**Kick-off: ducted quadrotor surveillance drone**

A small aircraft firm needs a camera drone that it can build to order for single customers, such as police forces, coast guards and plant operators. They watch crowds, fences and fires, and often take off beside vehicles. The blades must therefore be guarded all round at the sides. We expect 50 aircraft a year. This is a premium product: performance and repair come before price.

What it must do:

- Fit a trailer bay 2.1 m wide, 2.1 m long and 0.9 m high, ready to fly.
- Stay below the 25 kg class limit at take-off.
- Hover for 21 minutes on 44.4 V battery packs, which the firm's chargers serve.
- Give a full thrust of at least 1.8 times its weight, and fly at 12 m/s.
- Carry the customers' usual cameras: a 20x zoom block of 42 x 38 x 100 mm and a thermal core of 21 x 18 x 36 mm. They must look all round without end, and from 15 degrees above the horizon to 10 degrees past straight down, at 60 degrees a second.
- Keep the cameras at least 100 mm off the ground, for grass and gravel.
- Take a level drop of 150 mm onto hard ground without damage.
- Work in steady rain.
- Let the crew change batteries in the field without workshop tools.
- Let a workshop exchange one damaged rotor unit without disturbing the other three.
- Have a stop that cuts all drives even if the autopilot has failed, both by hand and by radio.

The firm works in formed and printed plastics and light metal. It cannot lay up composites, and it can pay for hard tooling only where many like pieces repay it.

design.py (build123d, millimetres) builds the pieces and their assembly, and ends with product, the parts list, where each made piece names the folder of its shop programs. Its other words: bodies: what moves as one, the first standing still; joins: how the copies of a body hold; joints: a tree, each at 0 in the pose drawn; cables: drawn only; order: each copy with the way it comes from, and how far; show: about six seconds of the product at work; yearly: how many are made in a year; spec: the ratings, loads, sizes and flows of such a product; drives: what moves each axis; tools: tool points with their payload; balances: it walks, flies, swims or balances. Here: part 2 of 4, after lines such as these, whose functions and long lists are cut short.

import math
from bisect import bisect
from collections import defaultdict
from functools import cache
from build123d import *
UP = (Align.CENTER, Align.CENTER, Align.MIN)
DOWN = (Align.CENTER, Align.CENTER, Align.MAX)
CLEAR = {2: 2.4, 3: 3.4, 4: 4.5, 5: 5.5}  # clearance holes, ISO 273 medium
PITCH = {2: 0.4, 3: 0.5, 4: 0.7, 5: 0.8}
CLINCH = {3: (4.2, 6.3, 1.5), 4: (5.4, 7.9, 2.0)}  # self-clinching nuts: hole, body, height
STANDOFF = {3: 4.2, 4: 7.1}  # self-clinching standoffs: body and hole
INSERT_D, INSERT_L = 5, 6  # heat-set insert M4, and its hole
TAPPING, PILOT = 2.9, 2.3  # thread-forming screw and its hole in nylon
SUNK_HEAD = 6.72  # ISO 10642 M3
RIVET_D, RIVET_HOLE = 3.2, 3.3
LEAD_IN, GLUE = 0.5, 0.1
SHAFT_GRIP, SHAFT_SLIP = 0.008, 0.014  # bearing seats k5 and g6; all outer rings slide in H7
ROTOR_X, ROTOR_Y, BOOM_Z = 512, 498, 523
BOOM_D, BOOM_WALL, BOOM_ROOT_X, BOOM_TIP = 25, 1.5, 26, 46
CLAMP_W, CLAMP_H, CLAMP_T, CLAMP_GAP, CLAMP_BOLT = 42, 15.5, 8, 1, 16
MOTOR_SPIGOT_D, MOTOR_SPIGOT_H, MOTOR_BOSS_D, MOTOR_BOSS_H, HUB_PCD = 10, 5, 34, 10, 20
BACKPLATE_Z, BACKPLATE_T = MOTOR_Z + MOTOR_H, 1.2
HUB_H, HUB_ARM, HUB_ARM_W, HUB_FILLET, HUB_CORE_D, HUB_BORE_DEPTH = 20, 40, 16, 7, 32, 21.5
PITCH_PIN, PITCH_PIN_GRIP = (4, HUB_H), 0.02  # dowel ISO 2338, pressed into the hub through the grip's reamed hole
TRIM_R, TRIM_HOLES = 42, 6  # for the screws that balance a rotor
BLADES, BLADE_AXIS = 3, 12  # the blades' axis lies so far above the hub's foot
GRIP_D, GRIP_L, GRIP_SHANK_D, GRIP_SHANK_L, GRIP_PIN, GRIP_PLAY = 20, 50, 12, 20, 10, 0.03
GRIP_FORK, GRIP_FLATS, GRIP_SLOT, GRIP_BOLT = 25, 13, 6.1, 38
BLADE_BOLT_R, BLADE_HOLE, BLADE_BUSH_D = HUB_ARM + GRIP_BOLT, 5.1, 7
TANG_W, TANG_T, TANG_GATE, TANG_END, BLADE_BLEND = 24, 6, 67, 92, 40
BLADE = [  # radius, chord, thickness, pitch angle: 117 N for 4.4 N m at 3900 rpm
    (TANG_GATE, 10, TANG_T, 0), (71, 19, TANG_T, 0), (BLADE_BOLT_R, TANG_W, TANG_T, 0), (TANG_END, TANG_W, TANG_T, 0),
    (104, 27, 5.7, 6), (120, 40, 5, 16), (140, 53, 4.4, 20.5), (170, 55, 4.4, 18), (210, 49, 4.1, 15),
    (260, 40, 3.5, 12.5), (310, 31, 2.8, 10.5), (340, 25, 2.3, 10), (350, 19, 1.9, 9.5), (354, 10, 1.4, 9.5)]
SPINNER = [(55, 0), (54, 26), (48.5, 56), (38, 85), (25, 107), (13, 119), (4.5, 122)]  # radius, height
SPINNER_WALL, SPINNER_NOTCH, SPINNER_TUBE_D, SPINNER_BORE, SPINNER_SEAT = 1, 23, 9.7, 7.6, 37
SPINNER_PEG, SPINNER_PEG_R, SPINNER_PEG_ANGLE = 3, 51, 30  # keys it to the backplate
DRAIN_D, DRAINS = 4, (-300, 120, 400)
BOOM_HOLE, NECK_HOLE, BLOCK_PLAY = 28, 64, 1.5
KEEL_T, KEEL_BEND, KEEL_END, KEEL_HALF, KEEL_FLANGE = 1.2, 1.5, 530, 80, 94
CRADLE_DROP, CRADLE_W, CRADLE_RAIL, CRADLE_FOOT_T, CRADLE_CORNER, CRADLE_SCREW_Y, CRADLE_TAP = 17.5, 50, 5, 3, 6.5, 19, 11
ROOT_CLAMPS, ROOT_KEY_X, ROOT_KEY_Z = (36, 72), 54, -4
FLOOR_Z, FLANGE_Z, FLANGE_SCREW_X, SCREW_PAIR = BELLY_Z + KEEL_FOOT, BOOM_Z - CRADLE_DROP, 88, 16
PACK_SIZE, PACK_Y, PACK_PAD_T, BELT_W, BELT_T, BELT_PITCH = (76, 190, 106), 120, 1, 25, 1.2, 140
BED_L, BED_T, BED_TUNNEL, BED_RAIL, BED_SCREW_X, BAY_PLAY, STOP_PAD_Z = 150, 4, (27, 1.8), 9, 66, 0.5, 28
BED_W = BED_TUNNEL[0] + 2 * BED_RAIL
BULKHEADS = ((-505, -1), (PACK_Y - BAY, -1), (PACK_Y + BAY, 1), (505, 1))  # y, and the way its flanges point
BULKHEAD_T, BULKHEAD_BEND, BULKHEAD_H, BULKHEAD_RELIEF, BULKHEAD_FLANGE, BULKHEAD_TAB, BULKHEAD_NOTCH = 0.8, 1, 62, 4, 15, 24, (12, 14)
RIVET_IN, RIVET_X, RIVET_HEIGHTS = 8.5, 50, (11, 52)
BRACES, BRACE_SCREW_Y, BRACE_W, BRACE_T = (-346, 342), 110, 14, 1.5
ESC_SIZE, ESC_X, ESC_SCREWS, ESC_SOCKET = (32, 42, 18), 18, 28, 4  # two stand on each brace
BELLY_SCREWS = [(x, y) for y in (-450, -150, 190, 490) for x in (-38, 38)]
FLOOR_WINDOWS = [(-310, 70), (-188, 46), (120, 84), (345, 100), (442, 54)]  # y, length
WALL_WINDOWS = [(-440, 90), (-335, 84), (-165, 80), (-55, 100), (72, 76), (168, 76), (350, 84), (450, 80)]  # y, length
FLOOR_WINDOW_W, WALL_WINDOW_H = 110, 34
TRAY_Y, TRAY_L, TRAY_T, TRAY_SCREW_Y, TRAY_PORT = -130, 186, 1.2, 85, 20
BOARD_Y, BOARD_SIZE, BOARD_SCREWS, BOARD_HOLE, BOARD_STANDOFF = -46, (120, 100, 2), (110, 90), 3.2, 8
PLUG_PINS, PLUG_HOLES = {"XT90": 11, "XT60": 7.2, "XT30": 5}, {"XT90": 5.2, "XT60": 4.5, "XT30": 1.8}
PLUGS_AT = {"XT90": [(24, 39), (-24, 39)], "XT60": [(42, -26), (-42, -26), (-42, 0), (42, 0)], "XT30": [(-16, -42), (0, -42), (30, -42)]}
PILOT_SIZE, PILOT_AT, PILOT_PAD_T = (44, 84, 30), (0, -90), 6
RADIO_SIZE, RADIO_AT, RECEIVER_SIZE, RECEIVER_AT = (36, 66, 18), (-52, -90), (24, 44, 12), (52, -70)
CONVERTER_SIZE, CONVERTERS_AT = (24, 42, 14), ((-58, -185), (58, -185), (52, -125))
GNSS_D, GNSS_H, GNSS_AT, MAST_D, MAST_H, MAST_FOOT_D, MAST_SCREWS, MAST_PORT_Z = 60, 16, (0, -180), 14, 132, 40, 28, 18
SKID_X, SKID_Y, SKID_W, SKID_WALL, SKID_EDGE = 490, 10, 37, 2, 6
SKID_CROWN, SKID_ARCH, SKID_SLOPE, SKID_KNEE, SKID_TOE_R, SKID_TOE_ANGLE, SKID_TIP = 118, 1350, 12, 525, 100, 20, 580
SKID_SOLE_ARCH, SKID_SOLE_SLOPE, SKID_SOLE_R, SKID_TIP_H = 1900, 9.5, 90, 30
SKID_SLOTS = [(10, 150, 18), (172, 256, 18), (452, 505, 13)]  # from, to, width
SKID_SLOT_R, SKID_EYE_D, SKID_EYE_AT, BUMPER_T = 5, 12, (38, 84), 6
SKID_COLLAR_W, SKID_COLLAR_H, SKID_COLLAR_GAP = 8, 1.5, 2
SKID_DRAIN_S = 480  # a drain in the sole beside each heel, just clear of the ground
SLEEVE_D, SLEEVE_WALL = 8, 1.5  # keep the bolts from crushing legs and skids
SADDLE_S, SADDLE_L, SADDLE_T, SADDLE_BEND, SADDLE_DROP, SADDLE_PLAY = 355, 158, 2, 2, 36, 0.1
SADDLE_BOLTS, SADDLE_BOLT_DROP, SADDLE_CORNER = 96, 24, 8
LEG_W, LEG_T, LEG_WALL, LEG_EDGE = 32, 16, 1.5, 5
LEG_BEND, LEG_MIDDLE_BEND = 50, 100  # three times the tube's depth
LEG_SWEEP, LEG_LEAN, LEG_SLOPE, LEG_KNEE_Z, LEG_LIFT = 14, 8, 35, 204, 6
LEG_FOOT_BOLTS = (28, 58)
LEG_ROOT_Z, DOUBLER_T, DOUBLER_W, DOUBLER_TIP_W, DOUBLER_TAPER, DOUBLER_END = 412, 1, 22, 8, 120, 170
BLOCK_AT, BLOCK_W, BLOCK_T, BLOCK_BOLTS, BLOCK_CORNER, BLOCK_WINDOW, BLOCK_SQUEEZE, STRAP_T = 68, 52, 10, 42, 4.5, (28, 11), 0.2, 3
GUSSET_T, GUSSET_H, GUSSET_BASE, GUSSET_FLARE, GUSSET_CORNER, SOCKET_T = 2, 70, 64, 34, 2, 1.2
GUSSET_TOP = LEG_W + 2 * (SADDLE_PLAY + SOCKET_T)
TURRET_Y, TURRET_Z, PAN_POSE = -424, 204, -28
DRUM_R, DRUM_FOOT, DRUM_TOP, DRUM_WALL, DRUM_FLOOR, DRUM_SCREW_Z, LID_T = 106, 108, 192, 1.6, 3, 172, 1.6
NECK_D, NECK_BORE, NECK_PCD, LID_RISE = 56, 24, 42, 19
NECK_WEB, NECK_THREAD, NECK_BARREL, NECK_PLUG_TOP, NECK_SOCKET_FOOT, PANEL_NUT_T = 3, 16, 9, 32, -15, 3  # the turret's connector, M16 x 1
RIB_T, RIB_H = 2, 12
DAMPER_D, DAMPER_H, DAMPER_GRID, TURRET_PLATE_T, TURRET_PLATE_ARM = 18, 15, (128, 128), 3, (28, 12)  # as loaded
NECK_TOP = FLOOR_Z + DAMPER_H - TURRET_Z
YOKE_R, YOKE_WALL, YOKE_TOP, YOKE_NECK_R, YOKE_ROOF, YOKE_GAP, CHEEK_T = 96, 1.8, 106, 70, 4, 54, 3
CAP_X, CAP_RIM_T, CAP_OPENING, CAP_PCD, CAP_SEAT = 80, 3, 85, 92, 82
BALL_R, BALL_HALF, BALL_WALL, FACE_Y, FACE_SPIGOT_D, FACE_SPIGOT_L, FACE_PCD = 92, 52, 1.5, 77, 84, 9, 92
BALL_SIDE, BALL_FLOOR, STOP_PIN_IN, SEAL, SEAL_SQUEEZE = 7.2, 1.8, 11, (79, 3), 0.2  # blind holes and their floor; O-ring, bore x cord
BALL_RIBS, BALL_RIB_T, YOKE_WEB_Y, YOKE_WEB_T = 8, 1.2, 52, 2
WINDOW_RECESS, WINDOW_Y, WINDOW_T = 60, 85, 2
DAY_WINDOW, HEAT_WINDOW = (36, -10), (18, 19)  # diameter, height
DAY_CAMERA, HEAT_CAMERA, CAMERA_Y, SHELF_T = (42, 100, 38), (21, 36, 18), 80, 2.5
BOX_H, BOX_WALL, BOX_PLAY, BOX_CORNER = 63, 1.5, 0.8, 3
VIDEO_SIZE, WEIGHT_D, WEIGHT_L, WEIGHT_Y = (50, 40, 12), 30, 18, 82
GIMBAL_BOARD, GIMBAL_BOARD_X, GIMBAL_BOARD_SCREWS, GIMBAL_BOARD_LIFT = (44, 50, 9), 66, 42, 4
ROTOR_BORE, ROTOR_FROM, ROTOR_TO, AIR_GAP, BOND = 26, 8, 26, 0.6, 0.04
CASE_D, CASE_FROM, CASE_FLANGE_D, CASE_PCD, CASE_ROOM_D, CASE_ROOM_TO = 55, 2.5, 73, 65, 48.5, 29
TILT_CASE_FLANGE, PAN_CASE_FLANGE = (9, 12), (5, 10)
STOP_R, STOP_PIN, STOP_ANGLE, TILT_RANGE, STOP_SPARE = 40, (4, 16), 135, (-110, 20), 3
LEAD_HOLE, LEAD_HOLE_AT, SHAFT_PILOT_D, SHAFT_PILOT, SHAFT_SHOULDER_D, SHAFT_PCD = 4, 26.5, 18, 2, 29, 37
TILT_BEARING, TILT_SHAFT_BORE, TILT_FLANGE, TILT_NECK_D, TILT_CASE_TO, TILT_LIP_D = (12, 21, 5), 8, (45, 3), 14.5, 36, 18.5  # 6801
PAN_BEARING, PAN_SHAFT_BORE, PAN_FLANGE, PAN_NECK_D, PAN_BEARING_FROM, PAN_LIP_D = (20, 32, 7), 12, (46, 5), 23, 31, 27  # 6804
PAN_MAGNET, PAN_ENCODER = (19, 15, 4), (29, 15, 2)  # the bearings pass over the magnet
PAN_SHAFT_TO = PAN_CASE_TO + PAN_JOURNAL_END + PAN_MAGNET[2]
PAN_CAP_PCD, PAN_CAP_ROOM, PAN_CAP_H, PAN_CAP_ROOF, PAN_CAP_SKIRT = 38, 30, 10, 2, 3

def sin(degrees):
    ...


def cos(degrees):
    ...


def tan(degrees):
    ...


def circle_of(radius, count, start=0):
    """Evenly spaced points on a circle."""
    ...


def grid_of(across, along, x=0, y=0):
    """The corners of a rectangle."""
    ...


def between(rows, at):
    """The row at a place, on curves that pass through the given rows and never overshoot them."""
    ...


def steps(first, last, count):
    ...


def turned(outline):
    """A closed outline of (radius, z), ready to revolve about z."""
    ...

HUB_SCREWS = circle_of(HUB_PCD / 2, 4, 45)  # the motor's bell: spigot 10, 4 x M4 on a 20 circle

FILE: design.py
@cache
def make_backplate():
    with BuildPart() as plate:
        with BuildSketch():
            Circle(SPINNER[0][0])
            Circle(MOTOR_SPIGOT_D / 2 + 0.15, mode=Mode.SUBTRACT)
            with Locations(*HUB_SCREWS):
                Circle(CLEAR[4] / 2, mode=Mode.SUBTRACT)
            with PolarLocations(SPINNER_PEG_R, 1, SPINNER_PEG_ANGLE):
                Circle(CLEAR[SPINNER_PEG] / 2, mode=Mode.SUBTRACT)
            with PolarLocations(35, BLADES, 60):  # the motor's cooling air leaves by the spinner's notches
                Circle(15, mode=Mode.SUBTRACT)
            with PolarLocations(TRIM_R, TRIM_HOLES, SPINNER_PEG_ANGLE):
                Circle(CLEAR[3] / 2, mode=Mode.SUBTRACT)
        extrude(amount=BACKPLATE_T)
    return plate.part


def hub_plan():
    with BuildSketch(mode=Mode.PRIVATE) as plan:
        Circle(HUB_CORE_D / 2)
        with PolarLocations(HUB_ARM / 2, BLADES):
            Rectangle(HUB_ARM, HUB_ARM_W)
        fillet([v for v in plan.vertices() if abs(math.hypot(v.X, v.Y) - HUB_CORE_D / 2) < 0.01], HUB_FILLET)
    return plan.sketch


@cache
def make_hub():
    with BuildPart() as hub:
        extrude(hub_plan(), HUB_H)
        Cylinder(MOTOR_SPIGOT_D / 2, HUB_H, align=UP, mode=Mode.SUBTRACT)
        with Locations(*HUB_SCREWS):
            Cylinder(CLEAR[4] / 2, HUB_H, align=UP, mode=Mode.SUBTRACT)
        r, floor = GRIP_SHANK_D / 2, HUB_ARM - HUB_BORE_DEPTH
        bore = revolve(turned([(0, floor - r / tan(59)), (r, floor), (r, HUB_ARM - LEAD_IN), (r + LEAD_IN, HUB_ARM), (0, HUB_ARM)]), Axis.Z, mode=Mode.PRIVATE)
        for k in range(BLADES):
            add(Rot(0, 0, 360 * k / BLADES) * Pos(0, 0, BLADE_AXIS) * Rot(0, 90, 0) * bore, mode=Mode.SUBTRACT)
        with PolarLocations(HUB_ARM, BLADES):
            with Locations((-GRIP_PIN, 0, 0)):
                Cylinder((PITCH_PIN[0] - PITCH_PIN_GRIP) / 2, HUB_H, align=UP, mode=Mode.SUBTRACT)
    return hub.part


GRIP_OUTLINE = [(GRIP_SHANK_D / 2 - GRIP_PLAY / 2 - LEAD_IN, -GRIP_SHANK_L), (GRIP_SHANK_D / 2 - GRIP_PLAY / 2, LEAD_IN - GRIP_SHANK_L), (GRIP_SHANK_D / 2 - GRIP_PLAY / 2, 0),
                (HUB_ARM_W / 2 - 0.5, 0), (HUB_ARM_W / 2 - 0.5, 8), (GRIP_D / 2, 12), (GRIP_D / 2, GRIP_L - 2), (GRIP_D / 2 - 2, GRIP_L)]


@cache
def make_grip():
    """A blade's root fitting, along x: a fitted dowel through its shank holds it in the hub and sets the pitch."""
    with BuildPart() as grip:
        add(revolve(turned([(0, -GRIP_SHANK_L), *GRIP_OUTLINE, (0, GRIP_L)]), Axis.Z, mode=Mode.PRIVATE).rotate(Axis.Y, 90))
        with Locations((GRIP_L - GRIP_FORK / 2, 0, 0)):
            Box(GRIP_FORK, GRIP_D, GRIP_SLOT, mode=Mode.SUBTRACT)
            with Locations((0, 0, GRIP_FLATS / 2 + 2), (0, 0, -GRIP_FLATS / 2 - 2)):
                Box(GRIP_FORK, GRIP_D, 4, mode=Mode.SUBTRACT)
        for x, d in ((-GRIP_PIN, PITCH_PIN[0]), (GRIP_BOLT, BLADE_HOLE)):
            with Locations((x, 0, 0)):
                Cylinder(d / 2, GRIP_D, mode=Mode.SUBTRACT)
    return grip.part


BLADE_STATIONS = [TANG_GATE, 69, 72, 76, 81, 86, *steps(TANG_END, 140, 8), 150, *steps(160, 320, 8), 332, 341, 347, 351, BLADE[-1][0]]


def blade(hand):
    """A twisted blade along x; hand 1 leads with +y. Its flat tang flows into the aerofoil without a step."""
    sections = []
    for r in BLADE_STATIONS:
        _, chord, thick, pitch = between(BLADE, r)
        share = min(max((r - TANG_END) / BLADE_BLEND, 0), 1)
        foil = share * share * (3 - 2 * share)
        points = []
        for a in range(90, 450, 20):
            y = chord * cos(pitch) * (cos(a) / 2 - 0.12 * foil)
            depth = thick * math.copysign(abs(sin(a)) ** (0.35 + 0.35 * foil), sin(a)) * (1 + (0.24 * cos(a) - 0.06) * foil) * (0.5 + 0.14 * sin(a) * foil)
            points.append(Vector(r, hand * y, y * tan(pitch) + depth))
        sections.append(Wire([Edge.make_spline(points, periodic=True, parameters=list(range(19)))]))
    with BuildPart(mode=Mode.PRIVATE) as wing:
        add(Solid.make_loft(sections))
        with Locations((BLADE_BOLT_R, 0, 0)):
            Cylinder(BLADE_BUSH_D / 2, 2 * TANG_T, mode=Mode.SUBTRACT)
    return wing.part


@cache
def make_anticlockwise_blade():
    with BuildPart() as wing:
        add(blade(1))
    return wing.part


@cache
def make_clockwise_blade():
    with BuildPart() as wing:
        add(make_anticlockwise_blade().mirror(Plane.XZ))
    return wing.part


@cache
def make_spinner():
    top, tube, foot = SPINNER[-1][1], SPINNER_TUBE_D / 2, MOTOR_SPIGOT_H - BACKPLATE_T + 0.5
    inside = [(r - SPINNER_WALL * k, z) for (r, z), k in zip(SPINNER[:-1], (1, 1.02, 1.08, 1.15, 1.35, 2.4))]
    with BuildPart() as spinner:
        with BuildSketch(Plane.XZ):
            with BuildLine():
                Spline(*SPINNER)
                Spline(*inside)
                Polyline(inside[-1], (tube, inside[-1][1]), (tube, foot + LEAD_IN), (tube - LEAD_IN, foot), (CLEAR[4] / 2, foot), (CLEAR[4] / 2, SPINNER_SEAT),
                         (SPINNER_BORE / 2, SPINNER_SEAT), (SPINNER_BORE / 2, top), SPINNER[-1])
                Line(SPINNER[0], inside[0])
            make_face()
        revolve(axis=Axis.Z)
        with PolarLocations(SPINNER_PEG_R, 1, SPINNER_PEG_ANGLE):
            Cylinder(SPINNER_PEG + 0.4, 6, align=UP)
            Cylinder(SPINNER_PEG / 2, BACKPLATE_T + 0.6, align=DOWN)
        for k in range(BLADES):
            with BuildSketch(Plane(Rot(0, 0, 360 * k / BLADES) * Plane.YZ.offset(HUB_ARM).location)):
                SlotCenterToCenter(2 * BLADE_AXIS + 4, SPINNER_NOTCH, rotation=90)
            extrude(amount=GRIP_D, mode=Mode.SUBTRACT)
    return spinner.part


# ---------------------------------------------------------------- landing gear

CORNERS = ((1, -1), (-1, -1), (-1, 1), (1, 1))  # front left, front right, rear right, rear left


def skid_top(s):
    """Height of the skid's straight top face, so far from its middle."""
    return SKID_CROWN + SKID_ARCH * (1 / cos(SKID_SLOPE) - 1) - s * tan(SKID_SLOPE)


def skid_tip():
    """The middle of the skid's end face, as (distance from the middle, height)."""
    top = skid_top(SKID_KNEE) + (SKID_TIP - SKID_KNEE) * tan(SKID_TOE_ANGLE)
    return SKID_TIP + SKID_TIP_H / 2 * sin(SKID_TOE_ANGLE), top - SKID_TIP_H / 2 * cos(SKID_TOE_ANGLE)


@cache
def skid_side():
    """The arch with its two upturned toes, seen from the side, standing on z = 0."""
    tip = Vector(*skid_tip())
    across = Vector(-sin(SKID_TOE_ANGLE), cos(SKID_TOE_ANGLE)) * SKID_TIP_H / 2
    low = tip - across
    heel = low.X + (SKID_SOLE_R * (1 - 1 / cos(SKID_TOE_ANGLE)) - low.Y) / tan(SKID_TOE_ANGLE)  # where it touches the ground
    apex = SKID_SOLE_R * (1 - 1 / cos(SKID_SOLE_SLOPE)) + heel * tan(SKID_SOLE_SLOPE)
    heel_s = (apex - low.Y + low.X * tan(SKID_TOE_ANGLE)) / (tan(SKID_SOLE_SLOPE) + tan(SKID_TOE_ANGLE))
    half = [(SKID_KNEE, skid_top(SKID_KNEE)), tuple(tip + across)[:2], tuple(low)[:2], (heel_s, apex - heel_s * tan(SKID_SOLE_SLOPE))]
    with BuildSketch(mode=Mode.PRIVATE) as side:
        Polygon((0, apex), *half[::-1], (0, skid_top(0)), *[(-s, z) for s, z in half], align=None)
        for (s, z), radius in (((0, skid_top(0)), SKID_ARCH), ((0, apex), SKID_SOLE_ARCH), (half[0], SKID_TOE_R), (half[3], SKID_SOLE_R)):
            fillet([v for v in side.vertices() if math.hypot(abs(v.X) - s, v.Y - z) < 0.01], radius)
    return side.sketch


@cache
def skid_body(inset):
    with BuildPart(mode=Mode.PRIVATE) as body:
        with BuildSketch(Plane.YZ):
            add(skid_side())
            if inset:
                offset(amount=-inset, kind=Kind.INTERSECTION)
        extrude(amount=SKID_W / 2 - inset, both=True)
        fillet([e for e in body.edges() if abs(e.center().X) > 1 and abs(e.center().Y) < SKID_TIP - 4], SKID_EDGE - inset)
    return body.part


def saddle_plane(sy):
    """On the skid's top face under the middle of a saddle, in the skid's frame; x runs across."""
    return Plane((0, sy * SADDLE_S, skid_top(SADDLE_S)), x_dir=(1, 0, 0), z_dir=(0, sy * sin(SKID_SLOPE), cos(SKID_SLOPE)))


SKID_BOLTS = [saddle_plane(sy).from_local_coords((0, k * SADDLE_BOLTS / 2, -SADDLE_BOLT_DROP)) for sy in (-1, 1) for k in (-1, 1)]
SKID_DRAINS = [(0, sy * SKID_DRAIN_S, 0) for sy in (-1, 1)]


def skid_slot_floor(s):
    """A height inside the hollow skid, so far from its middle."""
    return round(skid_top(s) - 14 - SKID_ARCH * (1 / cos(SKID_SLOPE) - 1) * max(1 - s / 280, 0) ** 2)


@cache
def skid_moulding(inset):
    """The skid's body with a raised collar between each saddle and its toe."""
    with BuildPart(mode=Mode.PRIVATE) as body:
        add(skid_body(inset - SKID_COLLAR_H))
        with Locations(*[saddle_plane(sy).location * Pos(0, sy * (SADDLE_L / 2 + SKID_COLLAR_GAP + SKID_COLLAR_W / 2)) for sy in (-1, 1)]):
            Box(2 * SKID_W, SKID_COLLAR_W - 1.5 * inset, 2 * SKID_CROWN, mode=Mode.INTERSECT)
        add(skid_body(inset))
    return body.part


@cache
def make_skid():
    with BuildPart() as skid:
        add(skid_moulding(0))
        add(skid_moulding(SKID_WALL), mode=Mode.SUBTRACT)
        for start, end, width in SKID_SLOTS:
            with BuildSketch(Plane.XY.offset(skid_slot_floor(end))):
                with GridLocations(1, start + end, 1, 2):
                    RectangleRounded(width, end - start, SKID_SLOT_R)
            extrude(amount=50, mode=Mode.SUBTRACT)
        with Locations(*[Pos(p) * Rot(0, 90, 0) for p in SKID_BOLTS]):
            Cylinder(SLEEVE_D / 2 + GLUE, SKID_W + 2, mode=Mode.SUBTRACT)
        with Locations(Pos(0, *SKID_EYE_AT) * Rot(0, 90, 0)):  # for a tie-down
            Cylinder(SKID_EYE_D / 2, SKID_W + 2, mode=Mode.SUBTRACT)
        with Locations(*SKID_DRAINS):
            Cylinder(DRAIN_D / 2, 4 * SKID_WALL, align=UP, mode=Mode.SUBTRACT)
    return skid.part


@cache
def make_bumper():
    with BuildPart() as bumper:
        with BuildSketch():
            RectangleRounded(SKID_W, SKID_TIP_H, SKID_EDGE)
        extrude(amount=BUMPER_T)
    return bumper.part


@cache
def make_saddle():
    """A channel over the skid; its inner top face is z = 0."""
    half = SKID_W / 2 + SADDLE_PLAY
    with BuildPart() as saddle:
        with BuildSketch(Plane.XZ):
            for grow, mode in ((SADDLE_T, Mode.ADD), (0, Mode.SUBTRACT)):
                with Locations((0, -SADDLE_DROP)):
                    RectangleRounded(2 * (half + grow), 2 * (SADDLE_DROP + grow), SADDLE_BEND + grow, mode=mode)
            with Locations((0, -SADDLE_DROP)):
                Rectangle(2 * SKID_W, 4 * SADDLE_DROP, align=(Align.CENTER, Align.MAX), mode=Mode.SUBTRACT)
        extrude(amount=SADDLE_L / 2, both=True)
        fillet(saddle.edges().filter_by(Axis.X).group_by(Axis.Z)[0], SADDLE_CORNER)
        with Locations(Plane.YZ):
            with Locations((-SADDLE_BOLTS / 2, -SADDLE_BOLT_DROP), (SADDLE_BOLTS / 2, -SADDLE_BOLT_DROP)):
                Cylinder(CLEAR[4] / 2, 2 * SKID_W, mode=Mode.SUBTRACT)
    return saddle.part


# A leg is one bow from skid to skid. Each half lies in an upright plane, in which x runs outward from the middle and z up
FOOT_Z = skid_top(SADDLE_S) + SADDLE_T / cos(SKID_SLOPE)
LEG_REACH = SKID_X / cos(LEG_SWEEP)
LEG_FOOT = Vector(LEG_REACH, 0, FOOT_Z - LEG_ROOT_Z)
LEG_RISE = Vector(-sin(LEG_LEAN), 0, cos(LEG_LEAN))
LEG_KNEE = LEG_FOOT + LEG_RISE * ((LEG_KNEE_Z - FOOT_Z) / cos(LEG_LEAN))
LEG_HIP = Vector(LEG_KNEE.X + LEG_KNEE.Z / tan(LEG_SLOPE), 0, 0)
LEG_END = LEG_FOOT + LEG_RISE * LEG_LIFT
LEG_FACE = Vector(cos(LEG_LEAN), 0, sin(LEG_LEAN))


def leg_root(sx, sy):
    out = Vector(sx * cos(LEG_SWEEP), sy * sin(LEG_SWEEP), 0)
    return Plane(Vector(sx * SKID_X, SKID_Y + sy * SADDLE_S, LEG_ROOT_Z) - out * LEG_REACH, x_dir=out, z_dir=(0, 0, 1))


LEG_BOLTS = {sy: [tuple(leg_root(sx, sy).from_local_coords((BLOCK_AT, k * BLOCK_BOLTS / 2, 0)))[:2] for sx in (1, -1) for k in (-1, 1)] for sy in (-1, 1)}
LEG_HALF = Rot(0, 0, LEG_SWEEP)  # the left half of the rear leg, in the leg's own frame
LEG_APEX = LEG_MIDDLE_BEND * (1 / cos(LEG_SWEEP) - 1)
LEG_STRAIGHT = LEG_MIDDLE_BEND * tan(LEG_SWEEP)  # where the middle bend ends
LEG_CLAD = LEG_T / 2 + GLUE + DOUBLER_T  # half the depth over both doublers


@cache
def make_leg():
    """Unbroken and undrilled across the fuselage, where its moment is greatest."""
    with BuildPart() as leg:
        with BuildLine() as path:
            corners = [(LEG_HALF * Pos(p)).position for p in (Vector(LEG_STRAIGHT, 0, 0), LEG_HIP, LEG_KNEE, LEG_END)]
            TangentArc((0, LEG_APEX, 0), corners[0], tangent=(1, 0, 0))
            FilletPolyline(*corners, radius=LEG_BEND)
        with BuildSketch(Plane.YZ):
            with Locations((LEG_APEX, 0)):
                RectangleRounded(LEG_W, LEG_T, LEG_EDGE)
                RectangleRounded(LEG_W - 2 * LEG_WALL, LEG_T - 2 * LEG_WALL, LEG_EDGE - LEG_WALL, mode=Mode.SUBTRACT)
        sweep(path=path.wire())
        with Locations(*[LEG_HALF * Plane(LEG_FOOT + LEG_RISE * v, z_dir=LEG_FACE).location for v in LEG_FOOT_BOLTS]):
            Cylinder(SLEEVE_D / 2 + GLUE, LEG_T + 2, mode=Mode.SUBTRACT)
        mirror(about=Plane.YZ)
    return leg.part


@cache
def make_leg_doubler():
    """One is bonded on top of a leg's middle and one under it."""
    half = [(LEG_HALF * Pos(x, y)).position for x, y in ((DOUBLER_TAPER, -DOUBLER_W / 2), (DOUBLER_END, -DOUBLER_TIP_W / 2), (DOUBLER_END, DOUBLER_TIP_W / 2), (DOUBLER_TAPER, DOUBLER_W / 2))]
    middle = DOUBLER_W / 2 / cos(LEG_SWEEP)
    with BuildPart() as doubler:
        with BuildSketch() as plan:
            Polygon((0, -middle), *[(p.X, p.Y) for p in half], (0, middle), *[(-p.X, p.Y) for p in half[::-1]], align=None)
            for s in (-1, 1):
                fillet([v for v in plan.vertices() if math.hypot(v.X, v.Y - s * middle) < 0.01], LEG_MIDDLE_BEND - s * DOUBLER_W / 2)
        extrude(amount=DOUBLER_T)
    return doubler.part


BLOCK_TOP, BLOCK_FOOT = FLOOR_Z - KEEL_T - LEG_ROOT_Z, BLOCK_SQUEEZE - LEG_CLAD


@cache
def make_leg_block():
    """Straddles a leg, whose axis is z, and bears under the keel beside its wall."""
    with BuildPart() as block:
        with BuildSketch():
            with Locations((0, BLOCK_FOOT)):
                Rectangle(BLOCK_W, BLOCK_TOP - BLOCK_FOOT, align=(Align.CENTER, Align.MIN))
            with Locations((0, LEG_CLAD)):
                RectangleRounded(LEG_W + 2 * SADDLE_PLAY, 2 * LEG_T, BLOCK_CORNER, align=(Align.CENTER, Align.MAX), mode=Mode.SUBTRACT)
            with Locations((0, (LEG_CLAD + BLOCK_TOP) / 2)):
                RectangleRounded(*BLOCK_WINDOW, BLOCK_CORNER, mode=Mode.SUBTRACT)
        extrude(amount=BLOCK_T / 2, both=True)
        with Locations(Plane.XZ):
            with GridLocations(BLOCK_BOLTS, 1, 2, 1):
                Cylinder(CLEAR[4] / 2, 2 * BLOCK_TOP, mode=Mode.SUBTRACT)
    return block.part


@cache
def make_leg_strap():
    """Closes a block, and squeezes the leg before it meets the block's feet."""
    with BuildPart() as strap:
        with BuildSketch():
            RectangleRounded(BLOCK_T, BLOCK_W, 2)
            with GridLocations(1, BLOCK_BOLTS, 1, 2):
                Circle(CLEAR[4] / 2, mode=Mode.SUBTRACT)
        extrude(amount=STRAP_T)
    return strap.part


@cache
def make_leg_sleeve():
    with BuildPart() as sleeve:
        Cylinder(SLEEVE_D / 2, LEG_T)
        Cylinder(SLEEVE_D / 2 - SLEEVE_WALL, LEG_T, mode=Mode.SUBTRACT)
    return sleeve.part


@cache
def make_skid_sleeve():
    with BuildPart() as sleeve:
        Cylinder(SLEEVE_D / 2, SKID_W + 2 * SADDLE_PLAY)
        Cylinder(SLEEVE_D / 2 - SLEEVE_WALL, SKID_W + 2 * SADDLE_PLAY, mode=Mode.SUBTRACT)
    return sleeve.part


def gusset_plane(sx, sy, face):
    """The middle plane of the gusset on a leg's outer (1) or inner (-1) face; x runs toward the skid's nearer end, y up the leg."""
    root = leg_root(sx, sy)
    origin = root.from_local_coords(LEG_FOOT + LEG_FACE * (face * (LEG_T + GUSSET_T) / 2))
    rise = root.from_local_coords(LEG_RISE) - root.origin
    along = root.y_dir * (sx * sy)
    return Plane(origin, x_dir=along, z_dir=along.cross(rise))


def gusset(face):
    plane, normal = gusset_plane(1, 1, face), saddle_plane(1).z_dir
    foot = Vector(SKID_X, SKID_Y + SADDLE_S, FOOT_Z)

    def base(u):
        return max((foot - plane.from_local_coords((u, 0, w))).dot(normal) / plane.y_dir.dot(normal) for w in (-GUSSET_T / 2, GUSSET_T / 2))

    shift = face * (LEG_T + GUSSET_T) / 2 * tan(LEG_SWEEP) * 3  # keeps its foot on the saddle's flat
    front, rear = GUSSET_BASE / 2 + shift, -GUSSET_BASE / 2 + shift
    with BuildPart(mode=Mode.PRIVATE) as plate:
        with BuildSketch() as side:
            Polygon((rear, base(rear)), (front, base(front)), (GUSSET_TOP / 2, GUSSET_FLARE), (GUSSET_TOP / 2, GUSSET_H), (-GUSSET_TOP / 2, GUSSET_H), (-GUSSET_TOP / 2, GUSSET_FLARE), align=None)
            fillet(side.vertices().group_by(Axis.Y)[-1], GUSSET_CORNER)
            with Locations(*[(0, v) for v in LEG_FOOT_BOLTS]):
                Circle(CLEAR[4] / 2, mode=Mode.SUBTRACT)
        extrude(amount=GUSSET_T / 2, both=True)
    return plate.part


@cache
def make_outer_gusset():
    with BuildPart() as plate:
        add(gusset(1))
    return plate.part


@cache
def make_inner_gusset():
    with BuildPart() as plate:
        add(gusset(-1))
    return plate.part


@cache
def make_socket_plate():
    """Two of these close the gussets into a socket round the leg; water runs out under them."""
    with BuildPart() as plate:
        with BuildSketch():
            with Locations((0, LEG_LIFT)):
                Rectangle(LEG_T, GUSSET_H - GUSSET_CORNER - LEG_LIFT, align=(Align.CENTER, Align.MIN))
        extrude(amount=SOCKET_T / 2, both=True)
    return plate.part


# ---------------------------------------------------------------- keel

KEEL_SIDE = KEEL_HALF - KEEL_T  # the channel's inner half width


def paired_screws(y, reach):
    """Two screws at each corner of a sheet that closes the keel."""
    return [p for inward in (0, SCREW_PAIR) for p in grid_of(2 * FLANGE_SCREW_X, 2 * (reach - inward), y=y)]


def cradle_screws(y):
    return grid_of(2 * FLANGE_SCREW_X, 2 * CRADLE_SCREW_Y, y=y)


FLANGE_SCREWS = [*cradle_screws(-ROTOR_Y), *cradle_screws(ROTOR_Y), *paired_screws(TRAY_Y, TRAY_SCREW_Y), *[p for y in BRACES for p in paired_screws(y, BRACE_SCREW_Y)]]
RIVET_ROWS = [y + way * RIVET_IN for y, way in BULKHEADS]
DAMPERS = grid_of(*DAMPER_GRID, y=TURRET_Y)
BOARD_POSTS = grid_of(*BOARD_SCREWS, y=BOARD_Y)
BELTS = (PACK_Y - BELT_PITCH / 2, PACK_Y + BELT_PITCH / 2)
BED_SCREWS = grid_of(2 * BED_SCREW_X, BED_TUNNEL[0] + BED_RAIL)
BED_NUTS = [(x, y + at) for at in BELTS for x, y in BED_SCREWS]


def keel_floor_holes():
    """What is cut out of the keel's floor, seen from above."""
    with BuildSketch(mode=Mode.PRIVATE) as holes:
        for places, d in ((BELLY_SCREWS, STANDOFF[4]), (BOARD_POSTS, STANDOFF[3]), (DAMPERS, CLEAR[4]), (LEG_BOLTS[-1] + LEG_BOLTS[1], CLINCH[4][0]), (BED_NUTS, CLINCH[3][0]),
                          ([(s * RIVET_X, y) for s in (-1, 1) for y in RIVET_ROWS], RIVET_HOLE), ([(0, TURRET_Y)], NECK_HOLE), ([(0, BOARD_Y)], 80)):
            with Locations(*places):
                Circle(d / 2)
        for y, length in FLOOR_WINDOWS:
            with Locations((0, y)):
                RectangleRounded(FLOOR_WINDOW_W, length, 12)
    return holes.sketch


@cache
def make_keel():
    """A hat section that carries booms, legs, turret and batteries."""
    under, mid = FLOOR_Z - KEEL_T, (FLOOR_Z + FLANGE_Z) / 2
    with BuildPart() as keel:
        with BuildSketch(Plane.XZ) as hat:
            half = [(KEEL_HALF, under), (KEEL_HALF, FLANGE_Z - KEEL_T), (KEEL_FLANGE, FLANGE_Z - KEEL_T), (KEEL_FLANGE, FLANGE_Z), (KEEL_SIDE, FLANGE_Z), (KEEL_SIDE, FLOOR_Z)]
            Polygon(*half, *[(-x, z) for x, z in half[::-1]], align=None)
            for k, radius in ((0, KEEL_BEND + KEEL_T), (1, KEEL_BEND), (4, KEEL_BEND + KEEL_T), (5, KEEL_BEND)):
                fillet([v for v in hat.vertices() if math.hypot(abs(v.X) - half[k][0], v.Y - half[k][1]) < 0.01], radius)
        extrude(amount=KEEL_END, both=True)
        extrude(Pos(0, 0, under) * keel_floor_holes(), KEEL_T, mode=Mode.SUBTRACT)
        with BuildSketch(Plane.YZ):
            for y, length in WALL_WINDOWS:
                with Locations((y, mid)):
                    RectangleRounded(length, WALL_WINDOW_H, 12)
            with Locations(*[(y, FLOOR_Z + z) for y in RIVET_ROWS for z in RIVET_HEIGHTS]):
                Circle(RIVET_HOLE / 2)
        extrude(amount=KEEL_FLANGE, both=True, mode=Mode.SUBTRACT)
        with Locations(*[(x, y, FLANGE_Z) for x, y in FLANGE_SCREWS]):
            Cylinder(CLINCH[3][0] / 2, KEEL_T, align=DOWN, mode=Mode.SUBTRACT)
    return keel.part


@cache
def make_bulkhead():
    """Keeps the keel's section square. It stands on z = 0, its flanges point to -y, and the leads pass through its notch."""
    t, bend = BULKHEAD_T, BULKHEAD_BEND
    with BuildPart() as bulkhead:
        with BuildSketch(Plane.XY.offset(BULKHEAD_RELIEF)) as walls:
            Polygon((KEEL_SIDE, -BULKHEAD_FLANGE), (KEEL_SIDE, 0), (-KEEL_SIDE, 0), (-KEEL_SIDE, -BULKHEAD_FLANGE), (t - KEEL_SIDE, -BULKHEAD_FLANGE), (t - KEEL_SIDE, -t),
                    (KEEL_SIDE - t, -t), (KEEL_SIDE - t, -BULKHEAD_FLANGE), align=None)
            fillet(walls.vertices().group_by(Axis.Y)[1], bend)
            fillet(walls.vertices().group_by(Axis.Y)[-1], bend + t)
        extrude(amount=BULKHEAD_H - BULKHEAD_RELIEF)
        with BuildSketch(*[Plane.YZ.offset(s * RIVET_X) for s in (-1, 1)]) as tab:
            Polygon((0, 0), (0, BULKHEAD_RELIEF), (-t, BULKHEAD_RELIEF), (-t, t), (-BULKHEAD_FLANGE, t), (-BULKHEAD_FLANGE, 0), align=None)
            for corner, radius in (((-t, t), bend), ((0, 0), bend + t)):
                fillet([v for v in tab.vertices() if math.dist((v.X, v.Y), corner) < 0.01], radius)
        extrude(amount=BULKHEAD_TAB / 2, both=True)
        extrude(Plane.XZ * bulkhead_notch(), t, mode=Mode.SUBTRACT)
        with Locations(*[(s * RIVET_X, -RIVET_IN, 0) for s in (-1, 1)]):
            Cylinder(RIVET_HOLE / 2, t, align=UP, mode=Mode.SUBTRACT)
        with Locations(*[Pos(0, -RIVET_IN, z) * Rot(0, 90, 0) for z in RIVET_HEIGHTS]):
            Cylinder(RIVET_HOLE / 2, 2 * KEEL_HALF, mode=Mode.SUBTRACT)
    return bulkhead.part


def bulkhead_notch():
    (half, low), top = BULKHEAD_NOTCH, KEEL_SIDE - 2 * BULKHEAD_RELIEF
    with BuildSketch(mode=Mode.PRIVATE) as notch:
        Polygon((-half, low), (half, low), (top, BULKHEAD_H), (-top, BULKHEAD_H), align=None)
        fillet(notch.vertices().group_by(Axis.Y)[0], 15)
    return notch.sketch


ESC_HOLES = ((0, -ESC_SCREWS / 2), (0, ESC_SCREWS / 2))


@cache
def make_brace():
    """With the tray, two of these close the keel into a box, which takes the twist between the pairs of rotors. Each carries and cools two motor controllers."""
    reach = BRACE_SCREW_Y - SCREW_PAIR / 2
    with BuildPart() as brace:
        with BuildSketch():
            for s in (-1, 1):
                Rectangle(2 * math.hypot(FLANGE_SCREW_X, reach) - BRACE_W / 2, BRACE_W, rotation=s * math.degrees(math.atan2(reach, FLANGE_SCREW_X)))
            with Locations(*grid_of(2 * KEEL_FLANGE - BRACE_W, 2 * reach)):
                RectangleRounded(BRACE_W, SCREW_PAIR + BRACE_W, 4)
            RectangleRounded(2 * ESC_X + ESC_SIZE[0], ESC_SIZE[1], 4)
            with Locations(*paired_screws(0, BRACE_SCREW_Y), *grid_of(2 * ESC_X, ESC_SCREWS)):
                Circle(CLEAR[3] / 2, mode=Mode.SUBTRACT)
        extrude(amount=BRACE_T)
    return brace.part


ROOT_BOLTS = [(s * x, k * CLAMP_BOLT) for s in (1, -1) for x in ROOT_CLAMPS for k in (-1, 1)]
CRADLE_END = ROOT_CLAMPS[1] + CLAMP_T / 2
CRADLE_WINDOWS = [(0, 2 * ROOT_CLAMPS[0] - CLAMP_T), *[(s * sum(ROOT_CLAMPS) / 2, ROOT_CLAMPS[1] - ROOT_CLAMPS[0] - CLAMP_T) for s in (-1, 1)]]  # x, length
ROOT_KEYS = [Pos(s * ROOT_KEY_X, -CRADLE_W / 2, ROOT_KEY_Z) * Rot(90, 0, 0) for s in (-1, 1)]


@cache
def make_cradle():
    """Seats two booms, whose axis is x; its rails carry their bending across the fuselage."""
    with BuildPart() as cradle:
        with BuildSketch(Plane.XY.offset(-CRADLE_DROP)):
            RectangleRounded(2 * KEEL_FLANGE, CRADLE_W, 3)
            for x, length in CRADLE_WINDOWS:
                with Locations((x, 0)):
                    RectangleRounded(length, CRADLE_W - 2 * CRADLE_RAIL, CRADLE_CORNER, mode=Mode.SUBTRACT)
            with Locations(*cradle_screws(0)):
                Circle(CLEAR[3] / 2, mode=Mode.SUBTRACT)
            with Locations(*ROOT_BOLTS):
                Circle((4 - PITCH[4]) / 2, mode=Mode.SUBTRACT)
        extrude(amount=CRADLE_DROP - CLAMP_GAP / 2)
        with Locations(*[(x, y, -CLAMP_GAP / 2) for x, y in ROOT_BOLTS]):
            Cylinder(2, CRADLE_TAP, align=DOWN, mode=Mode.SUBTRACT)
        with Locations(*[(s * KEEL_FLANGE, 0, CRADLE_FOOT_T - CRADLE_DROP) for s in (-1, 1)]):
            Box(2 * (KEEL_FLANGE - CRADLE_END), CRADLE_W, CRADLE_DROP, align=UP, mode=Mode.SUBTRACT)
        Cylinder(BOOM_D / 2, 2 * KEEL_FLANGE, rotation=(0, 90, 0), mode=Mode.SUBTRACT)
        with Locations(*ROOT_KEYS):
            Cylinder(1.5, CRADLE_RAIL, align=DOWN, mode=Mode.SUBTRACT)
    return cradle.part


NECK_SCREWS = circle_of(NECK_PCD / 2, 4, 45)

@cache
def make_turret_plate():
    """Stands on the dampers, and the turret hangs from it."""
    with BuildPart() as plate:
        with BuildSketch():
            Circle(NECK_D / 2)
            for x, y in grid_of(*DAMPER_GRID):
                (root, tip), reach, turn = TURRET_PLATE_ARM, math.hypot(x, y), math.degrees(math.atan2(y, x))
                with Locations(Rot(0, 0, turn)):
                    Polygon((0, -root / 2), (NECK_D / 2, -root / 2), (reach, -tip / 2), (reach, tip / 2), (NECK_D / 2, root / 2), (0, root / 2), align=None)
                with Locations((x, y)):
                    Circle(tip / 2)
            with Locations(*grid_of(*DAMPER_GRID), *NECK_SCREWS):
                Circle(CLEAR[4] / 2, mode=Mode.SUBTRACT)
            Circle(NECK_BORE / 2 + 1, mode=Mode.SUBTRACT)  # for the turret's plug
        extrude(amount=TURRET_PLATE_T)
    return plate.part


def end_screws(size, at=(0, 0)):
    """The two M3 holes in the underside of a boxed unit."""
    return [(at[0], at[1] + k * (size[1] / 2 - 6)) for k in (-1, 1)]


TRAY_UNITS = [(RADIO_SIZE, RADIO_AT), (RECEIVER_SIZE, RECEIVER_AT), *[(CONVERTER_SIZE, at) for at in CONVERTERS_AT]]
MAST_FEET = [(GNSS_AT[0] + k * MAST_SCREWS / 2, GNSS_AT[1]) for k in (-1, 1)]
TRAY_WINDOWS = [(s * 31, TRAY_Y - 36) for s in (-1, 1)]


@cache
def make_tray():
    with BuildPart() as tray:
        with BuildSketch():
            RectangleRounded(2 * KEEL_FLANGE, TRAY_L, 4)
            with Locations((0, -TRAY_Y)):
                with Locations(*paired_screws(TRAY_Y, TRAY_SCREW_Y), *MAST_FEET, *[p for size, at in TRAY_UNITS for p in end_screws(size, at)]):
                    Circle(CLEAR[3] / 2, mode=Mode.SUBTRACT)
                with Locations(*TRAY_WINDOWS):
                    Circle(TRAY_PORT / 2, mode=Mode.SUBTRACT)
                for size, at in (*TRAY_UNITS[:1], (PILOT_SIZE, PILOT_AT)):
                    with Locations(at):
                        RectangleRounded(size[0] - 6, size[1] - 40, 10, mode=Mode.SUBTRACT)
        extrude(amount=TRAY_T)
    return tray.part


@cache
def make_mast():
    """Lifts the satellite aerial and compass away from the power leads."""
    r, head = MAST_D / 2, GNSS_D / 2 - 12
    with BuildPart() as mast:
        revolve(turned([(r - 2, 0), (MAST_FOOT_D / 2, 0), (MAST_FOOT_D / 2, 3), (r + 2, 3), (r, 8), (r, MAST_H - 12), (head, MAST_H - 2), (head, MAST_H),
                        (head - 5, MAST_H), (r - 2, MAST_H - 10)]), Axis.Z)
        with GridLocations(MAST_SCREWS, 1, 2, 1):
            Cylinder(4, 10, align=UP)
            Cylinder(PILOT / 2, 10, align=UP, mode=Mode.SUBTRACT)
        with BuildSketch(Plane.XZ):  # way out for the aerial's lead
            with Locations((0, MAST_PORT_Z)):
                SlotOverall(12, 6, rotation=90)
        extrude(amount=-MAST_D, mode=Mode.SUBTRACT)
    return mast.part


@cache
def make_pack_bed():
    """Carries one end of the packs. Their strap runs through its tunnel, and touches no sheet's edge."""
    tunnel, lift = BED_TUNNEL
    with BuildPart() as bed:
        Box(BED_L, BED_W, BED_T, align=UP)
        Box(BED_L, tunnel, lift, align=UP, mode=Mode.SUBTRACT)
        with Locations(*[(x, y, BED_T) for x, y in BED_SCREWS]):
            Cylinder(CLEAR[3] / 2, BED_T, align=DOWN, mode=Mode.SUBTRACT)
            Cone(CLEAR[3] / 2, SUNK_HEAD / 2, (SUNK_HEAD - CLEAR[3]) / 2, align=DOWN, mode=Mode.SUBTRACT)
    return bed.part


@cache
def make_pack_pad():
    """Keeps all metal off the packs: it covers a bed with its screw heads, or a bulkhead's face."""
    with BuildPart() as pad:
        with BuildSketch():
            RectangleRounded(BED_L, BED_W, 4)
        extrude(amount=PACK_PAD_T)
    return pad.part


@cache
def make_pilot_pad():
    with BuildPart() as pad:
        with BuildSketch():
            RectangleRounded(PILOT_SIZE[0], 18, 3)
        extrude(amount=PILOT_PAD_T)
    return pad.part


@cache
def make_power_board():
    with BuildPart() as board:
        with BuildSketch():
            Rectangle(*BOARD_SIZE[:2])
            with Locations(*grid_of(*BOARD_SCREWS)):
                Circle(BOARD_HOLE / 2, mode=Mode.SUBTRACT)
            for kind, places in PLUGS_AT.items():
                with Locations(*places):
                    with GridLocations(PLUG_PINS[kind], 1, 2, 1):
                        Circle(PLUG_HOLES[kind] / 2, mode=Mode.SUBTRACT)
        extrude(amount=BOARD_SIZE[2])
    return board.part


# ---------------------------------------------------------------- turret

DRUM_SCREWS = [Rot(0, 0, a) * Pos(DRUM_R, 0, DRUM_SCREW_Z) * Rot(0, 90, 0) for a in range(30, 360, 60)]
CASE_SCREWS, SHAFT_SCREWS = circle_of(CASE_PCD / 2, 4, 45), circle_of(SHAFT_PCD / 2, 4, 45)
GIMBAL_BOARD_POSTS = end_screws((0, GIMBAL_BOARD_SCREWS + 12), (GIMBAL_BOARD_X, 0))
PAN_CAP_SCREWS = circle_of(PAN_CAP_PCD / 2, 3, 60)
CAP_SCREWS = circle_of(CAP_PCD / 2, 4, 45)
FACE_SCREWS = circle_of(FACE_PCD / 2, 4, 45)
STOP_AT = (STOP_R * cos(STOP_ANGLE), STOP_R * sin(STOP_ANGLE))


def side_plane(s, x=BALL_HALF):
    """Square to the tilt axis on the left (1) or right (-1); z points outward, x up."""
    return Plane((s * x, 0, 0), x_dir=(0, 0, 1), z_dir=(s, 0, 0))


def front_plane(y):
    """Square to the line of sight, so far ahead of the ball's centre; z looks forward, y up."""
    return Plane((0, -y, 0), x_dir=(1, 0, 0), z_dir=(0, -1, 0))


@cache
def make_drum():
    inner, floor, hole, hub = DRUM_R - DRUM_WALL, DRUM_FOOT + DRUM_FLOOR, CASE_D / 2 + GLUE, CASE_FLANGE_D / 2 + 0.5
    with BuildPart() as drum:
        revolve(turned([(hole, DRUM_FOOT), (DRUM_R - 3, DRUM_FOOT), (DRUM_R, DRUM_FOOT + 3), (DRUM_R, DRUM_TOP), (inner, DRUM_TOP), (inner, DRUM_FOOT + 4),
                        (inner - 2, DRUM_FOOT + DRUM_WALL + 0.4), (CASE_FLANGE_D / 2 + 4, DRUM_FOOT + DRUM_WALL + 0.4), (CASE_FLANGE_D / 2 + 2, floor), (hole, floor)]), Axis.Z)
        with Locations((0, 0, DRUM_FOOT + 1)):
            add(make_sleeve(2 * (hub + RIB_T + 1), 2 * hub, 0, RIB_H))
            with PolarLocations((hub + 1 + inner + 0.5) / 2, 4, 45):
                Box(inner - hub - 0.5, RIB_T, RIB_H, align=UP)
            with Locations(*GIMBAL_BOARD_POSTS):
                Cylinder(4, DRUM_FLOOR + GIMBAL_BOARD_LIFT + 1, align=UP)
        with Locations(*[(x, y, DRUM_FOOT + 0.8) for x, y in GIMBAL_BOARD_POSTS]):
            Cylinder(PILOT / 2, 12, align=UP, mode=Mode.SUBTRACT)
        with Locations(*[(x, y, DRUM_FOOT) for x, y in CASE_SCREWS]):
            Cylinder(CLEAR[3] / 2, DRUM_FLOOR, align=UP, mode=Mode.SUBTRACT)
            Cone(SUNK_HEAD / 2, CLEAR[3] / 2, (SUNK_HEAD - CLEAR[3]) / 2, align=UP, mode=Mode.SUBTRACT)
        with Locations(*DRUM_SCREWS):
            Cylinder(CLEAR[3] / 2, 4 * DRUM_WALL, mode=Mode.SUBTRACT)
    return drum.part


@cache
def make_drum_lid():
    """Its neck passes up through belly and keel to the turret plate."""
    skirt, top, neck = DRUM_R - DRUM_WALL - 0.2, DRUM_TOP + LID_T, NECK_D / 2
    with BuildPart() as lid:
        revolve(turned([(DRUM_R, DRUM_TOP), (DRUM_R - 1, top), (neck + 5, top + LID_RISE), (neck, top + LID_RISE + 4), (neck, NECK_TOP), (NECK_THREAD / 2 + GLUE, NECK_TOP),
                        (NECK_THREAD / 2 + GLUE, NECK_TOP - NECK_WEB), (NECK_BORE / 2, NECK_TOP - NECK_WEB), (NECK_BORE / 2, NECK_TOP - 10),
                        (neck - LID_T, NECK_TOP - 13), (neck - LID_T, top + LID_RISE - 2), (neck + 8, top + LID_RISE - LID_T - 1.5), (skirt - LID_T, DRUM_TOP), (skirt - LID_T, DRUM_TOP - 6),
                        (skirt - LEAD_IN, DRUM_TOP - 6), (skirt, DRUM_TOP - 5), (skirt, DRUM_TOP)]), Axis.Z)
        for seat in DRUM_SCREWS:
            with Locations(seat * Pos(-(DRUM_TOP - DRUM_SCREW_Z - 5) / 2, 0, -DRUM_WALL - 0.25)):
                Box(DRUM_TOP - DRUM_SCREW_Z + 7, 10, 9, align=DOWN)
            with Locations(seat):
                Cylinder(PILOT / 2, 14, align=DOWN, mode=Mode.SUBTRACT)
        with Locations(*[(x, y, NECK_TOP) for x, y in NECK_SCREWS]):
            Cylinder(INSERT_D / 2, INSERT_L + 2, align=DOWN, mode=Mode.SUBTRACT)
    return lid.part


def yoke_body(inset, top):
    """A ball that runs into a concave neck."""
    r, waist = YOKE_R - inset, 25
    with BuildPart(mode=Mode.PRIVATE) as body:
        with BuildSketch(Plane.YZ):
            with BuildLine():
                joint = (r * cos(waist), r * sin(waist))
                ThreePointArc((0, -r), (r, 0), joint)
                TangentArc(joint, (YOKE_NECK_R - inset, top), tangent=(-sin(waist), cos(waist)))
                Polyline((YOKE_NECK_R - inset, top), (0, top), (0, -r))
            make_face()
        revolve(axis=Axis.Z)
    return body.part


@cache
def make_yoke():
    """The fork that pans: two hollow cheeks under a neck."""
    roof, pad = YOKE_TOP - YOKE_ROOF, BALL_HALF + TILT_CASE_FLANGE[0] - YOKE_GAP
    with BuildPart() as yoke:
        add(yoke_body(0, YOKE_TOP))
        with BuildPart(mode=Mode.SUBTRACT):
            add(yoke_body(YOKE_WALL, roof))
            with BuildPart(mode=Mode.SUBTRACT):  # two webs arch over the ball, and keep the cheeks from spreading
                with GridLocations(1, 2 * YOKE_WEB_Y, 1, 2):
                    Box(2 * YOKE_GAP + CHEEK_T, YOKE_WEB_T, YOKE_TOP, align=UP)
                Sphere(YOKE_R - 1, mode=Mode.SUBTRACT)
            for s in (1, -1):
                with Locations(side_plane(s, YOKE_GAP)):
                    Box(3 * YOKE_R, 3 * YOKE_R, CHEEK_T, align=UP, mode=Mode.SUBTRACT)
                    Cylinder(CASE_FLANGE_D / 2, pad, align=UP, mode=Mode.SUBTRACT)
                with Locations(side_plane(s, CAP_X)):
                    Cylinder(YOKE_R, CAP_RIM_T, align=DOWN, mode=Mode.SUBTRACT)
                    with Locations(*CAP_SCREWS):
                        Cylinder(3.5, 9, align=DOWN, mode=Mode.SUBTRACT)
        with BuildSketch(Plane.XZ):
            with Locations((0, 3 - YOKE_R / 2)):
                SlotCenterToCenter(YOKE_R, 2 * YOKE_GAP, rotation=90)
        extrude(amount=2 * YOKE_R, both=True, mode=Mode.SUBTRACT)
        for s in (1, -1):
            with Locations(side_plane(s, CAP_X)):
                Cylinder(math.sqrt(YOKE_R ** 2 - CAP_X ** 2) + 0.3, YOKE_R, align=UP, mode=Mode.SUBTRACT)
                Cylinder(CAP_OPENING / 2, CAP_RIM_T, align=DOWN, mode=Mode.SUBTRACT)
                with Locations(*CAP_SCREWS):
                    Cylinder(PILOT / 2, 9, align=DOWN, mode=Mode.SUBTRACT)
            with Locations(side_plane(s, YOKE_GAP)):
                Cylinder(CASE_D / 2 + GLUE, pad, align=UP, mode=Mode.SUBTRACT)
                with Locations(*CASE_SCREWS):
                    Cylinder(PILOT / 2, pad, align=UP, mode=Mode.SUBTRACT)
                with Locations((roof - 15, 0)):  # way for the leads into the cheek
                    Cylinder(9, CHEEK_T, align=UP, mode=Mode.SUBTRACT)
        with BuildSketch(side_plane(1, YOKE_GAP)):  # the stop pin's slot saves the cameras' cable
            SlotArc(Edge.make_circle(STOP_R, start_angle=STOP_ANGLE - TILT_RANGE[1] - STOP_SPARE, end_angle=STOP_ANGLE - TILT_RANGE[0] + STOP_SPARE), STOP_PIN[0] + 1)
        extrude(amount=CHEEK_T, mode=Mode.SUBTRACT)
        with Locations((0, 0, roof)):
            Cylinder(SHAFT_PILOT_D / 2 + GLUE, YOKE_ROOF, align=UP, mode=Mode.SUBTRACT)
            with Locations(*SHAFT_SCREWS):
                Cylinder(CLEAR[3] / 2, YOKE_ROOF, align=UP, mode=Mode.SUBTRACT)
    return yoke.part


@cache
def make_cheek_cap():
    """Closes a cheek; z is the tilt axis, and z = 0 the ball's centre."""
    with BuildPart() as cap:
        Sphere(YOKE_R, rotation=(90, 0, 0))
        with BuildPart(mode=Mode.SUBTRACT):
            Sphere(YOKE_R - YOKE_WALL, rotation=(90, 0, 0))
            with Locations(*CAP_SCREWS):
                Cylinder(4.5, YOKE_R, align=UP, mode=Mode.SUBTRACT)
        with Locations((0, 0, CAP_X)):
            Cylinder(math.sqrt(YOKE_R ** 2 - CAP_X ** 2) - 0.8, YOKE_R, align=UP, mode=Mode.INTERSECT)
        with Locations(*[(x, y, CAP_SEAT) for x, y in CAP_SCREWS]):
            Cylinder(3.1, 10, align=UP, mode=Mode.SUBTRACT)
            Cylinder(CLEAR[3] / 2, 10, mode=Mode.SUBTRACT)
    return cap.part


@cache
def make_ball():
    """The shell that tilts, flat at both sides and open to the front. All its screw holes are blind, so none passes the seal."""
    rim = FACE_SPIGOT_L + BALL_FLOOR
    with BuildPart() as ball:
        Sphere(BALL_R, rotation=(0, 90, 0))
        with Locations((0, -FACE_Y, 0)):
            Box(2 * BALL_HALF, 3 * BALL_R, 3 * BALL_R, align=(Align.CENTER, Align.MIN, Align.CENTER), mode=Mode.INTERSECT)
        with BuildPart(mode=Mode.SUBTRACT):
            Sphere(BALL_R - BALL_WALL, rotation=(0, 90, 0))
            with Locations((0, rim - FACE_Y, 0)):
                Box(2 * (BALL_HALF - BALL_WALL), FACE_Y - rim + WEIGHT_Y, 3 * BALL_R, align=(Align.CENTER, Align.MIN, Align.CENTER), mode=Mode.INTERSECT)
            for s in (1, -1):
                with Locations(side_plane(s)):
                    Cylinder(TILT_FLANGE[0] / 2, BALL_SIDE + BALL_FLOOR, align=DOWN, mode=Mode.SUBTRACT)
                    with PolarLocations(BALL_R / 2, BALL_RIBS, 180 / BALL_RIBS):  # ribs hold the shaft square, and bear the bearings' preload
                        Box(BALL_R, BALL_RIB_T, RIB_H, align=DOWN, mode=Mode.SUBTRACT)
            with Locations(side_plane(1) * Pos(*STOP_AT)):
                Cylinder(5, STOP_PIN_IN + BALL_FLOOR, align=DOWN, mode=Mode.SUBTRACT)
        with Locations(side_plane(1) * Pos(*STOP_AT)):
            Cylinder((STOP_PIN[0] + GLUE) / 2, STOP_PIN_IN, align=DOWN, mode=Mode.SUBTRACT)
        with Locations(front_plane(FACE_Y)):
            Cylinder(FACE_SPIGOT_D / 2 + GLUE, rim, align=DOWN, mode=Mode.SUBTRACT)
            Cone(FACE_SPIGOT_D / 2 + GLUE, FACE_SPIGOT_D / 2 + 0.7, 1.2, align=DOWN, mode=Mode.SUBTRACT)
            with Locations(*FACE_SCREWS):
                Cylinder(PILOT / 2, FACE_SPIGOT_L, align=DOWN, mode=Mode.SUBTRACT)
        for s in (1, -1):
            with Locations(side_plane(s)):
                Cylinder(SHAFT_PILOT_D / 2 + GLUE, RIB_H, align=DOWN, mode=Mode.SUBTRACT)
                with Locations(*SHAFT_SCREWS):
                    Cylinder(PILOT / 2, BALL_SIDE, align=DOWN, mode=Mode.SUBTRACT)
        with Locations(front_plane(-WEIGHT_Y)):
            Cylinder(INSERT_D / 2, INSERT_L + 1.5, align=DOWN, mode=Mode.SUBTRACT)
    return ball.part


SHELF_X = DAY_CAMERA[0] / 2  # the cameras are screwed to one wall of a box that stands back from the face
CAMERA_SCREWS = [(-CAMERA_Y + 30, DAY_WINDOW[1]), (-CAMERA_Y + 85, DAY_WINDOW[1])]
HEAT_SCREWS = [(-CAMERA_Y + 17, HEAT_WINDOW[1]), (-CAMERA_Y + 31, HEAT_WINDOW[1])]
VIDEO_Y = DAY_CAMERA[1] - CAMERA_Y + 2 + VIDEO_SIZE[1] / 2
VIDEO_HOLES = ((-16, 0), (16, 0))
FACE_SEAT = FACE_Y + 1.5


@cache
def make_face_plate():
    """The ball's front, with the windows' seats, the O-ring's groove and the closed box that holds the cameras."""
    spigot = FACE_SPIGOT_D / 2
    with BuildPart() as face:
        Sphere(BALL_R)
        with Locations(front_plane(FACE_Y)):
            Cylinder(math.sqrt(BALL_R ** 2 - FACE_Y ** 2) - 0.8, BALL_R, align=UP, mode=Mode.INTERSECT)
            Cylinder(spigot, FACE_SPIGOT_L, align=DOWN)
        with BuildSketch(front_plane(FACE_Y - FACE_SPIGOT_L / 2)):
            Circle(spigot + 1)
            Circle(spigot + GLUE - SEAL[1] * (1 - SEAL_SQUEEZE), mode=Mode.SUBTRACT)
        extrude(amount=0.7 * SEAL[1], both=True, mode=Mode.SUBTRACT)
        with Locations(front_plane(CAMERA_Y + 1)):
            Cylinder(spigot - 4, BALL_R, align=DOWN, mode=Mode.SUBTRACT)
        left, right, front = SHELF_X + SHELF_T, -SHELF_X - BOX_PLAY - BOX_WALL, -CAMERA_Y - 1
        closed, end = DAY_CAMERA[1] - CAMERA_Y, VIDEO_Y + VIDEO_SIZE[1] / 2
        with BuildPart():
            with BuildSketch(front_plane(-front)):
                with Locations(((left + right) / 2, 0)):
                    RectangleRounded(left - right, BOX_H, BOX_CORNER)
                with Locations((-BOX_PLAY / 2, 0)):
                    Rectangle(DAY_CAMERA[0] + BOX_PLAY, BOX_H - 2 * BOX_WALL, mode=Mode.SUBTRACT)
            extrude(amount=front - end)
            with BuildSketch():  # behind the cameras it runs out as a channel, open for the video encoder
                Polygon((right, closed), (right + BOX_CORNER, closed), (SHELF_X - BOX_CORNER, end), (right, end), align=None)
            extrude(amount=BOX_H, both=True, mode=Mode.SUBTRACT)
        with Locations(Plane.YZ.offset(SHELF_X)):
            with Locations(*HEAT_SCREWS):
                Cylinder(4, SHELF_X - HEAT_CAMERA[0] / 2, align=DOWN)
            with Locations(*CAMERA_SCREWS, *HEAT_SCREWS, *[(VIDEO_Y, z) for z, _ in VIDEO_HOLES]):
                Cylinder(CLEAR[3] / 2, 2 * SHELF_X - HEAT_CAMERA[0], mode=Mode.SUBTRACT)
        with Locations(front_plane(WINDOW_Y)):
            Cylinder(WINDOW_RECESS / 2, BALL_R, align=UP, mode=Mode.SUBTRACT)
            for d, z in (DAY_WINDOW, HEAT_WINDOW):
                with Locations((0, z)):
                    Cylinder(d / 2 + 0.4, WINDOW_T, align=DOWN, mode=Mode.SUBTRACT)
                    Cylinder(d / 2 - 2.5, WINDOW_Y - CAMERA_Y - 1, align=DOWN, mode=Mode.SUBTRACT)
        with Locations(front_plane(FACE_SEAT)):
            with Locations(*FACE_SCREWS):
                Cylinder(3.1, 10, align=UP, mode=Mode.SUBTRACT)
                Cylinder(CLEAR[3] / 2, 2 * (FACE_SEAT - FACE_Y), mode=Mode.SUBTRACT)
    return face.part


@cache
def make_weight():
    """Balances the cameras about the tilt axis."""
    with BuildPart() as weight:
        Cylinder(WEIGHT_D / 2, WEIGHT_L, align=UP)
        Cylinder(CLEAR[4] / 2, WEIGHT_L, align=UP, mode=Mode.SUBTRACT)
    return weight.part


def shaft_outline(flange, neck_d, seat_d, seat_from, end):
    """From the pilot to the far end: flange, the rotor's shoulder and seat, the bearing's shoulder and seat."""
    rotor, pilot = (ROTOR_BORE - BOND) / 2, SHAFT_PILOT_D / 2
    return [(pilot - LEAD_IN, -SHAFT_PILOT), (pilot, LEAD_IN - SHAFT_PILOT), (pilot, 0), (flange[0] / 2, 0), (flange[0] / 2, flange[1]), (SHAFT_SHOULDER_D / 2, flange[1]),
            (SHAFT_SHOULDER_D / 2, ROTOR_FROM), (rotor, ROTOR_FROM), (rotor, ROTOR_TO - LEAD_IN), (rotor - LEAD_IN, ROTOR_TO), (neck_d / 2, ROTOR_TO), (neck_d / 2, seat_from),
            (seat_d / 2, seat_from), (seat_d / 2, end - LEAD_IN), (seat_d / 2 - LEAD_IN, end)]


TILT_SHAFT_TO = CASE_ROOM_TO + TILT_BEARING[2]
TILT_SHAFT = shaft_outline(TILT_FLANGE, TILT_NECK_D, TILT_BEARING[0] + SHAFT_GRIP, CASE_ROOM_TO, TILT_SHAFT_TO)
PAN_JOURNAL, PAN_MAGNET_SEAT, PAN_MAGNET_FROM = (PAN_BEARING[0] - SHAFT_SLIP) / 2, (PAN_MAGNET[1] - BOND) / 2, PAN_SHAFT_TO - PAN_MAGNET[2]
